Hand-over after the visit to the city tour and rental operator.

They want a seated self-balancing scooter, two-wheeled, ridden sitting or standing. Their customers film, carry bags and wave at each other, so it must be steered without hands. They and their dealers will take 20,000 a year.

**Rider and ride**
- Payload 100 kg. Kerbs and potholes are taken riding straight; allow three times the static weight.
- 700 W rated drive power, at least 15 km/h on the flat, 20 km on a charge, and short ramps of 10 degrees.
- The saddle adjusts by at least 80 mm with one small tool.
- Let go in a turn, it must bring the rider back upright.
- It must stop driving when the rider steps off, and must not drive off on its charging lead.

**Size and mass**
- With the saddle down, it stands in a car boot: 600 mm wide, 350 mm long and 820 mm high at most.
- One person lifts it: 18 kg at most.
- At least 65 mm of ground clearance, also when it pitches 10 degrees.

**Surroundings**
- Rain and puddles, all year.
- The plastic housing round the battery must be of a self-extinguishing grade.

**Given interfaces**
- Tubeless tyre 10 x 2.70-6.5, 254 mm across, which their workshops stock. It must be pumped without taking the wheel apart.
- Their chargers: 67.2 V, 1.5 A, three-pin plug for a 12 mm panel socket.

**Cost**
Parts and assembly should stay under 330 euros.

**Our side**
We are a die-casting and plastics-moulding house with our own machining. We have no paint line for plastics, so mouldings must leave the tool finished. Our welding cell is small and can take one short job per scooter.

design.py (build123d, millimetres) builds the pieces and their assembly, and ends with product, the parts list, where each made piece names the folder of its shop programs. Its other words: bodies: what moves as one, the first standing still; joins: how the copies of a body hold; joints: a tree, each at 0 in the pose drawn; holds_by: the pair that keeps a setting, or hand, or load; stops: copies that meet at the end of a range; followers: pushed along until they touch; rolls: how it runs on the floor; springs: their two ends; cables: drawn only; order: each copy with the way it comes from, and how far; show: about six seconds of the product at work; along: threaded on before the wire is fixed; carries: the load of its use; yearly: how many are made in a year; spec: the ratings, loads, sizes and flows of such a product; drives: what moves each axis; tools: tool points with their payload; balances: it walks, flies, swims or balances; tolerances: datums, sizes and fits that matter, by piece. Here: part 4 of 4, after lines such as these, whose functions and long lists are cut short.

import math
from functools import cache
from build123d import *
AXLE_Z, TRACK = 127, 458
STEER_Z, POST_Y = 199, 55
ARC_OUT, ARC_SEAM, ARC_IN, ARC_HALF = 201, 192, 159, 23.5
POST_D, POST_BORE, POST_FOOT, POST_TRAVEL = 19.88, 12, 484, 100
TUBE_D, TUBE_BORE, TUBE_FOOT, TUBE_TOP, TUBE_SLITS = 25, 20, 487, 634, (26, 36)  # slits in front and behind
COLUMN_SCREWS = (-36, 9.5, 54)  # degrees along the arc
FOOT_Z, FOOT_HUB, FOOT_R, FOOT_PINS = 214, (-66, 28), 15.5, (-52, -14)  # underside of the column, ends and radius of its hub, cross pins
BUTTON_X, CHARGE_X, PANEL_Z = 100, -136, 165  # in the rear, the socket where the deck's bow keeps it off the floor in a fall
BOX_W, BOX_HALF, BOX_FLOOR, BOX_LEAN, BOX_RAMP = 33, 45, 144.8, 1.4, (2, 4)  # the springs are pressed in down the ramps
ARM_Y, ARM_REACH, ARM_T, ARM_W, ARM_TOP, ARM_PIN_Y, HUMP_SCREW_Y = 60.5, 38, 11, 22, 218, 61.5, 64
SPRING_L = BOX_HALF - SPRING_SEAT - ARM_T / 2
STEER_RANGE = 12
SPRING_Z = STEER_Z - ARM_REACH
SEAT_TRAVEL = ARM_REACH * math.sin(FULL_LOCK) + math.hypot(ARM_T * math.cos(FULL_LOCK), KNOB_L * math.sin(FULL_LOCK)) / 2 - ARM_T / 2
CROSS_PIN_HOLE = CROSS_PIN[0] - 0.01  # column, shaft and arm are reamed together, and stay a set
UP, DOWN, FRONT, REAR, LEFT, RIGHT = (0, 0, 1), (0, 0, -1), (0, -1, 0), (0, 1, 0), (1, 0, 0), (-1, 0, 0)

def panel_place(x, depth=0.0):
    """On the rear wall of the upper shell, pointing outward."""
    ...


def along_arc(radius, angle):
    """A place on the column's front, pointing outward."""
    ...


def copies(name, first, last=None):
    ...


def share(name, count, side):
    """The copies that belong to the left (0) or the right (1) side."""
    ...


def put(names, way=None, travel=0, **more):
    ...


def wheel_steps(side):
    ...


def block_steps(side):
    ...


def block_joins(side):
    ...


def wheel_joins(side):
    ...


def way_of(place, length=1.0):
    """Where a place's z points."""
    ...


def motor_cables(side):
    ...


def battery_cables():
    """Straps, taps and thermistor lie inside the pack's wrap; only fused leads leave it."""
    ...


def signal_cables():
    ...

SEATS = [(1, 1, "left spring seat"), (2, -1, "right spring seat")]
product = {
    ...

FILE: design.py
    # Screws in metal go in with thread locker, the bearings' outer rings with retaining compound and the motor covers on sealant; no join says so
    "joins": [
        *wheel_joins(0), *wheel_joins(1), *block_joins(0), *block_joins(1),
        *[[copy, "Heat plate-1", "press"] for copy in copies("Standoff", 1, 6)], *[[copy, "Upper shell-1", "glue"] for copy in copies("Foot mat", 1, 2)],
        *[[copy, "Heat plate-1", "glue"] for copy in copies("Gap pad", 1, 2)], ["Pack barrier-1", "Cell strip-1", "glue"], ["Pack barrier-2", "Battery management board-1", "glue"],
        *[[copy, "Pack wrap-1", "glue"] for copy in ("Battery tray-1", "Pack end-1", "Pack lead end-1", *copies("Pack foam", 1, 2))], ["Battery management board-1", "Cell holder-4", "glue"],
        *[[copy, "Upper shell-1", "glue"] for copy in copies("Foot switch", 1, 2)], ["Vent membrane-1", "Lower shell-1", "glue"], *[["Block link-1", strip, "solder"] for strip in copies("End strip", 2, 3)],
        ["Badge-1", "Bumper-1", "glue"], ["Tail lens-1", "Bumper-2", "glue"], ["Charge socket cap-1", "Charge socket-1", "press"],
        *[[f"{name} bearing outer ring-1", "Steering housing-1", "press"] for name in ("Front", "Rear")],
        ["Front bearing inner ring-1", "Steering shaft-1", "press"], ["Rear bearing inner ring-1", "Steering shaft-1", "glue"],
        *[[copy, "Steering housing-1", "press"] for copy in ("Sensor grommet-1", "Stop pin-1")], *[[copy, "Steering housing-1", "glue"] for copy in ("Tub gasket-1", "Drain pipe-1")],
        *[[pin, other, "press"] for pin, hub in zip(copies("Cross pin", 1, 3), ("Column-1", "Column-1", "Centring arm-1")) for other in (hub, "Steering shaft-1")],
        ["Steering magnet-1", "Steering shaft-1", "glue"], ["Seat tube-1", "Column-1", "press"], ["Seat tube-1", "Head cap-1", "glue"], ["Head cap-1", "Column-1", "press"], ["Collar-1", "Seat tube-1", "clamp"],
        ["Post sleeve-1", "Saddle post-1", "press"], ["Saddle bracket-1", "Post sleeve-1", "weld"], ["Saddle bracket-1", "Saddle post-1", "weld"], ["Saddle pad-1", "Saddle pan-1", "glue"],
    ],
    "tolerances": {"Steering shaft": {"features": [{"at": [0, 0, y], "d": CROSS_PIN_HOLE, "size": "H6"} for y in (*FOOT_PINS, ARM_PIN_Y)]},
                   "together": [[hub, "Steering shaft"] for hub in ("Column", "Centring arm")]},
    "joints": [
        {"name": "left wheel", "type": "hinge", "on": "deck", "moves": "left wheel", "at": [TRACK / 2, 0, AXLE_Z], "axis": [1, 0, 0]},
        {"name": "right wheel", "type": "hinge", "on": "deck", "moves": "right wheel", "at": [-TRACK / 2, 0, AXLE_Z], "axis": [1, 0, 0]},
        {"name": "steering", "type": "hinge", "on": "deck", "moves": "column", "at": [0, 0, STEER_Z], "axis": [0, 1, 0], "range": [-STEER_RANGE, STEER_RANGE]},
        {"name": "saddle height", "type": "slide", "on": "column", "moves": "saddle", "at": [0, POST_Y, TUBE_TOP], "axis": [0, 0, 1], "range": [0, POST_TRAVEL], "holds_by": ["Seat tube-1", "Saddle post-1"]},
        *[{"name": seat, "type": "slide", "on": "deck", "moves": seat, "at": [s * ARM_T / 2, ARM_Y, SPRING_Z], "axis": [s, 0, 0], "range": [0, SEAT_TRAVEL]} for _, s, seat in SEATS],
    ],
    "stops": [*[{"joint": "steering", "at": s * STEER_RANGE, "between": ["Column-1", "Steering housing-1"]} for s in (-1, 1)],
              *[{"joint": "saddle height", "at": z, "between": ["Saddle post-1", "Guide screw-1"]} for z in (0, POST_TRAVEL)],
              *[{"joint": seat, "at": 0, "between": [f"Spring seat-{n}", "Steering housing-1"]} for n, _, seat in SEATS]],
    "followers": [{"joint": seat, "between": [f"Spring seat-{n}", "Centring arm-1"], "toward": -1} for n, _, seat in SEATS],
    "springs": [{"copy": f"Centring spring-{n}", "from": [seat, [s * (BOX_HALF - SPRING_L), ARM_Y, SPRING_Z]], "to": ["deck", [s * BOX_HALF, ARM_Y, SPRING_Z]]} for n, s, seat in SEATS],
    "drives": [{"joint": f"{name} wheel", "by": [f"Stator core-{n}", f"Back iron-{n}"], "rated": 10, "peak": 24, "speed": 2130, "brake": False} for n, name in ((1, "left"), (2, "right"))],
    "rolls": {"along": [0, -1, 0], "wheels": [["left wheel", "Tyre-1"], ["right wheel", "Tyre-2"]]},
    "balances": True,
    "tools": [{"on": "Saddle pad-1", "at": [0, POST_Y, 734], "payload_kg": 100}],
    "carries": [{"on": ["Saddle pad-1"], "newtons": 1000}, {"on": ["Foot mat-1", "Foot mat-2"], "newtons": 1000}],
    # Rails: 59.2 V, 16 pairs of 22 A cells through the management board and its 60 A fuse, 44 A, on 4 mm2 leads and the XT60 plug. From it on the main board:
    #   12 V 1 A (LM5164) for the gate drivers and lights; 5 V 0.3 A (AP63205) for the Hall latches and the buzzer; 3.3 V 0.1 A for controller, inertial sensor, radio and steering sensor.
    # Power button: it starts the 12 V converter, which the controller then holds on. Pressed again, it has the controller cut the drives and let the supply go.
    #   Held for three seconds, it pulls the gate drivers' enables and the supply's hold low without the controller. The enables also fall when the watchdog resets the controller.
    # Left and right motor: a bridge of six 100 V MOSFETs and three IR2104 each, 22 A at the peak (1.1 N m an ampere, 41 V at top speed), three 1.5 mm2 leads through the hollow axle to screw terminals.
    #   A comparator on each bridge's shunts cuts its enable at 28 A. The motors also brake, into the pack; a suppressor clamps the rail.
    #   The controller beeps and tilts back when the pack is nearly full or empty, when a winding or the board is hot, and at the management board's alarm, which comes before that board opens (two-core lead).
    # Hall boards: 5 V, three latches and the winding's thermistor each, a six-core lead through the axle. Steering sensor: 3.3 V and two analogue inputs, a four-core lead.
    # Foot switches: one input a side. With no foot down the controller cuts the drives at walking pace or less; above it, it beeps and slows, and goes on balancing.
    # Lights: 12 V, switched by one MOSFET. Charge socket: 67.2 V 1.5 A into the management board, which watches each pair of cells through a tap and the pack's heat through a thermistor.
    #   A second two-core lead takes the charger's voltage to an optocoupler on the main board; while it is there, the controller doesn't start the drives.
    # Each lead ends at its socket or terminal; its plug, or its ring lug and screw, and the loom's sleeves and ties are left out
    "cables": [*motor_cables(0), *motor_cables(1), *battery_cables(), *signal_cables()],
    "order": [
        *wheel_steps(0), *wheel_steps(1), block_steps(0), block_steps(1),
        {"group": "management board", "steps": [put("Battery management board-1"), put("Pack barrier-2", LEFT, 10)]},
        {"group": "pack", "steps": [put("@block 1"), put("Pack barrier-1", RIGHT, 10), put("@block 2", RIGHT, 15), put("Block link-1", REAR, 20), put("@management board", RIGHT, 15),
                                    put("Pack end-1", LEFT, 10), put("Pack lead end-1", RIGHT, 10), put("Pack wrap-1", LEFT, 160)]},
        {"group": "battery", "steps": [put("Battery tray-1"), put("@pack", UP, 50), put(copies("Pack foam", 1, 2), UP, 15)]},
        {"group": "heat plate", "steps": [put("Heat plate-1"), put(copies("Standoff", 1, 6), UP, 12)]},
        *[{"group": seat, "steps": [put(f"Centring spring-{n}"), put(f"Spring seat-{n}", (-s, 0, 0), 25)]} for n, s, seat in SEATS],
        {"group": "shaft", "steps": [put("Steering shaft-1"), put("Steering magnet-1", DOWN, 10)]},
        {"group": "steering unit", "steps": [put("Steering housing-1"), put(["Front bearing outer ring-1", "Front bearing inner ring-1"], FRONT, 20), put(["Rear bearing outer ring-1", "Rear bearing inner ring-1"], REAR, 55),
                                             *[put(f"@{seat}", UP, 80) for _, _, seat in SEATS], put("Stop pin-1", RIGHT, 110), put("Sensor grommet-1", UP, 65),
                                             put("Steering board-1", UP, 50), put(copies("Steering board screw", 1, 2), UP, 55), put("Tub gasket-1", UP, 60)]},
        *[{"group": f"bumper {n}", "steps": [put(f"Bumper-{n}"), put(f"Light board-{n}", way, 30), put(share("Light board screw", 2, n - 1), way, 35)]} for n, way in ((1, REAR), (2, FRONT))],
        {"group": "socket cap", "steps": [put("Charge socket cap-1"), put("Charge socket nut-1", way_of(panel_place(CHARGE_X) * Rot(-90, 0, 0)), 20)]},
        {"group": "upper shell", "steps": [put("Upper shell-1"), put("Power button-1", way_of(panel_place(BUTTON_X)), 35), put("Power button nut-1", path=[way_of(panel_place(BUTTON_X), -22), [0, 0, -40]]),
                                           put("Charge socket-1", path=[way_of(panel_place(CHARGE_X), -14), [0, 0, -40]]), put("@socket cap", way_of(panel_place(CHARGE_X)), 25)]},
        {"group": "lower shell", "steps": [put("Lower shell-1"), put("Vent membrane-1", UP, 90)]},
        {"group": "column", "steps": [put("Column-1"), put("Seat tube-1", UP, 105), put("Head cap-1", UP, 70), put("End plate-1", path=[[0, 0, -5], [0, 70, 0]]),
                                      put(copies("End plate screw", 1, 2), path=[[0, 0, -15], [0, 70, 0]]), put("Column cover-1", FRONT, 180),
                                      *[put(f"Column screw-{k + 1}", way_of(along_arc(ARC_OUT, angle)), 60) for k, angle in enumerate(COLUMN_SCREWS)],
                                      put("Collar-1", UP, 25), put("Collar screw-1", RIGHT, 55)]},
        {"group": "saddle", "steps": [put("Saddle post-1"), put("Post sleeve-1", UP, 25), put("Saddle bracket-1", UP, 12), put("Saddle pan-1", UP, 25), put(copies("Pan screw", 1, 4), UP, 50),
                                      put("Saddle shell-1", DOWN, 250), put(copies("Saddle screw", 1, 2), DOWN, 210), put("Saddle nose-1", UP, 45), put("Saddle nose screw-1", DOWN, 240), put("Saddle pad-1", UP, 60)]},
        put("Chassis-1"), put("@steering unit", UP, 35), put(copies("Housing screw", 1, 4), UP, 75), put("Drain pipe-1", REAR, 45),
        put("@bumper 1", FRONT, 50), put("@bumper 2", REAR, 50), put("Bumper screw-1", FRONT, 55), put("Bumper screw-2", REAR, 55), put("@upper shell", UP, 125),
        put("@column", UP, 110), put("Centring arm-1", path=[[0, 0, 90], [0, 100, 0]]), put("@shaft", REAR, 230), put(copies("Cross pin", 1, 3), LEFT, 210),
        put("Spacer-1", FRONT, 70), put("Shaft washer-1", FRONT, 50), put("Shaft screw-1", FRONT, 70), put("Hump cover-1", path=[[0, 0, 50], [0, 210, 0]]), put("Hump screw-1", path=[[0, 0, 30], [0, 90, 0]]),
        put(copies("Fender", 1, 2), UP, 100), put(copies("Fender screw", 1, 8), DOWN, 110), put(copies("Foot switch", 1, 2), UP, 115), put(copies("Foot mat", 1, 2), UP, 115),
        put("@heat plate", DOWN, 75), put(copies("Heat plate screw", 1, 4), DOWN, 85), put(copies("Gap pad", 1, 2), DOWN, 75), put("Main board-1", DOWN, 75), put(copies("Main board screw", 1, 6), DOWN, 75),
        put("@left wheel", DOWN, 170), put("@right wheel", DOWN, 260), put(copies("Motor lead grommet", 1, 2), DOWN, 145), put(copies("Axle clamp", 1, 2), DOWN, 130), put(copies("Clamp screw", 1, 8), DOWN, 150),
        put("@battery", DOWN, 145), put(copies("Tray screw", 1, 4), DOWN, 140), put("@lower shell", DOWN, 175), put(copies("Shell screw", 1, 8), DOWN, 185), put("Badge-1", FRONT, 15), put("Tail lens-1", REAR, 15),
        put("@saddle", UP, 155), put("Guide screw nut-1", LEFT, 260), put("Guide screw-1", LEFT, 270),
        put("@left wheel cover", LEFT, 20), put(share("Wheel cover screw", 6, 0), LEFT, 25), put("@right wheel cover", RIGHT, 20), put(share("Wheel cover screw", 6, 1), RIGHT, 25),
    ],
    "show": [{"move": {"saddle height": 70}, "seconds": 1}, {"light": True, "seconds": 0.4}, {"move": {"roll": 500}, "seconds": 1.6},
             {"move": {"steering": 11, "roll": 700}, "seconds": 0.8}, {"move": {"steering": -11, "roll": 1000}, "seconds": 1.2}, {"move": {"steering": 0, "roll": 1150}, "seconds": 0.8}],
    "spec": {"grams": 14500, "size": [528, None, 735], "volts": 59.2, "watts": 700, "loads": [{"joint": "steering", "newton_metres": 135}]},
}
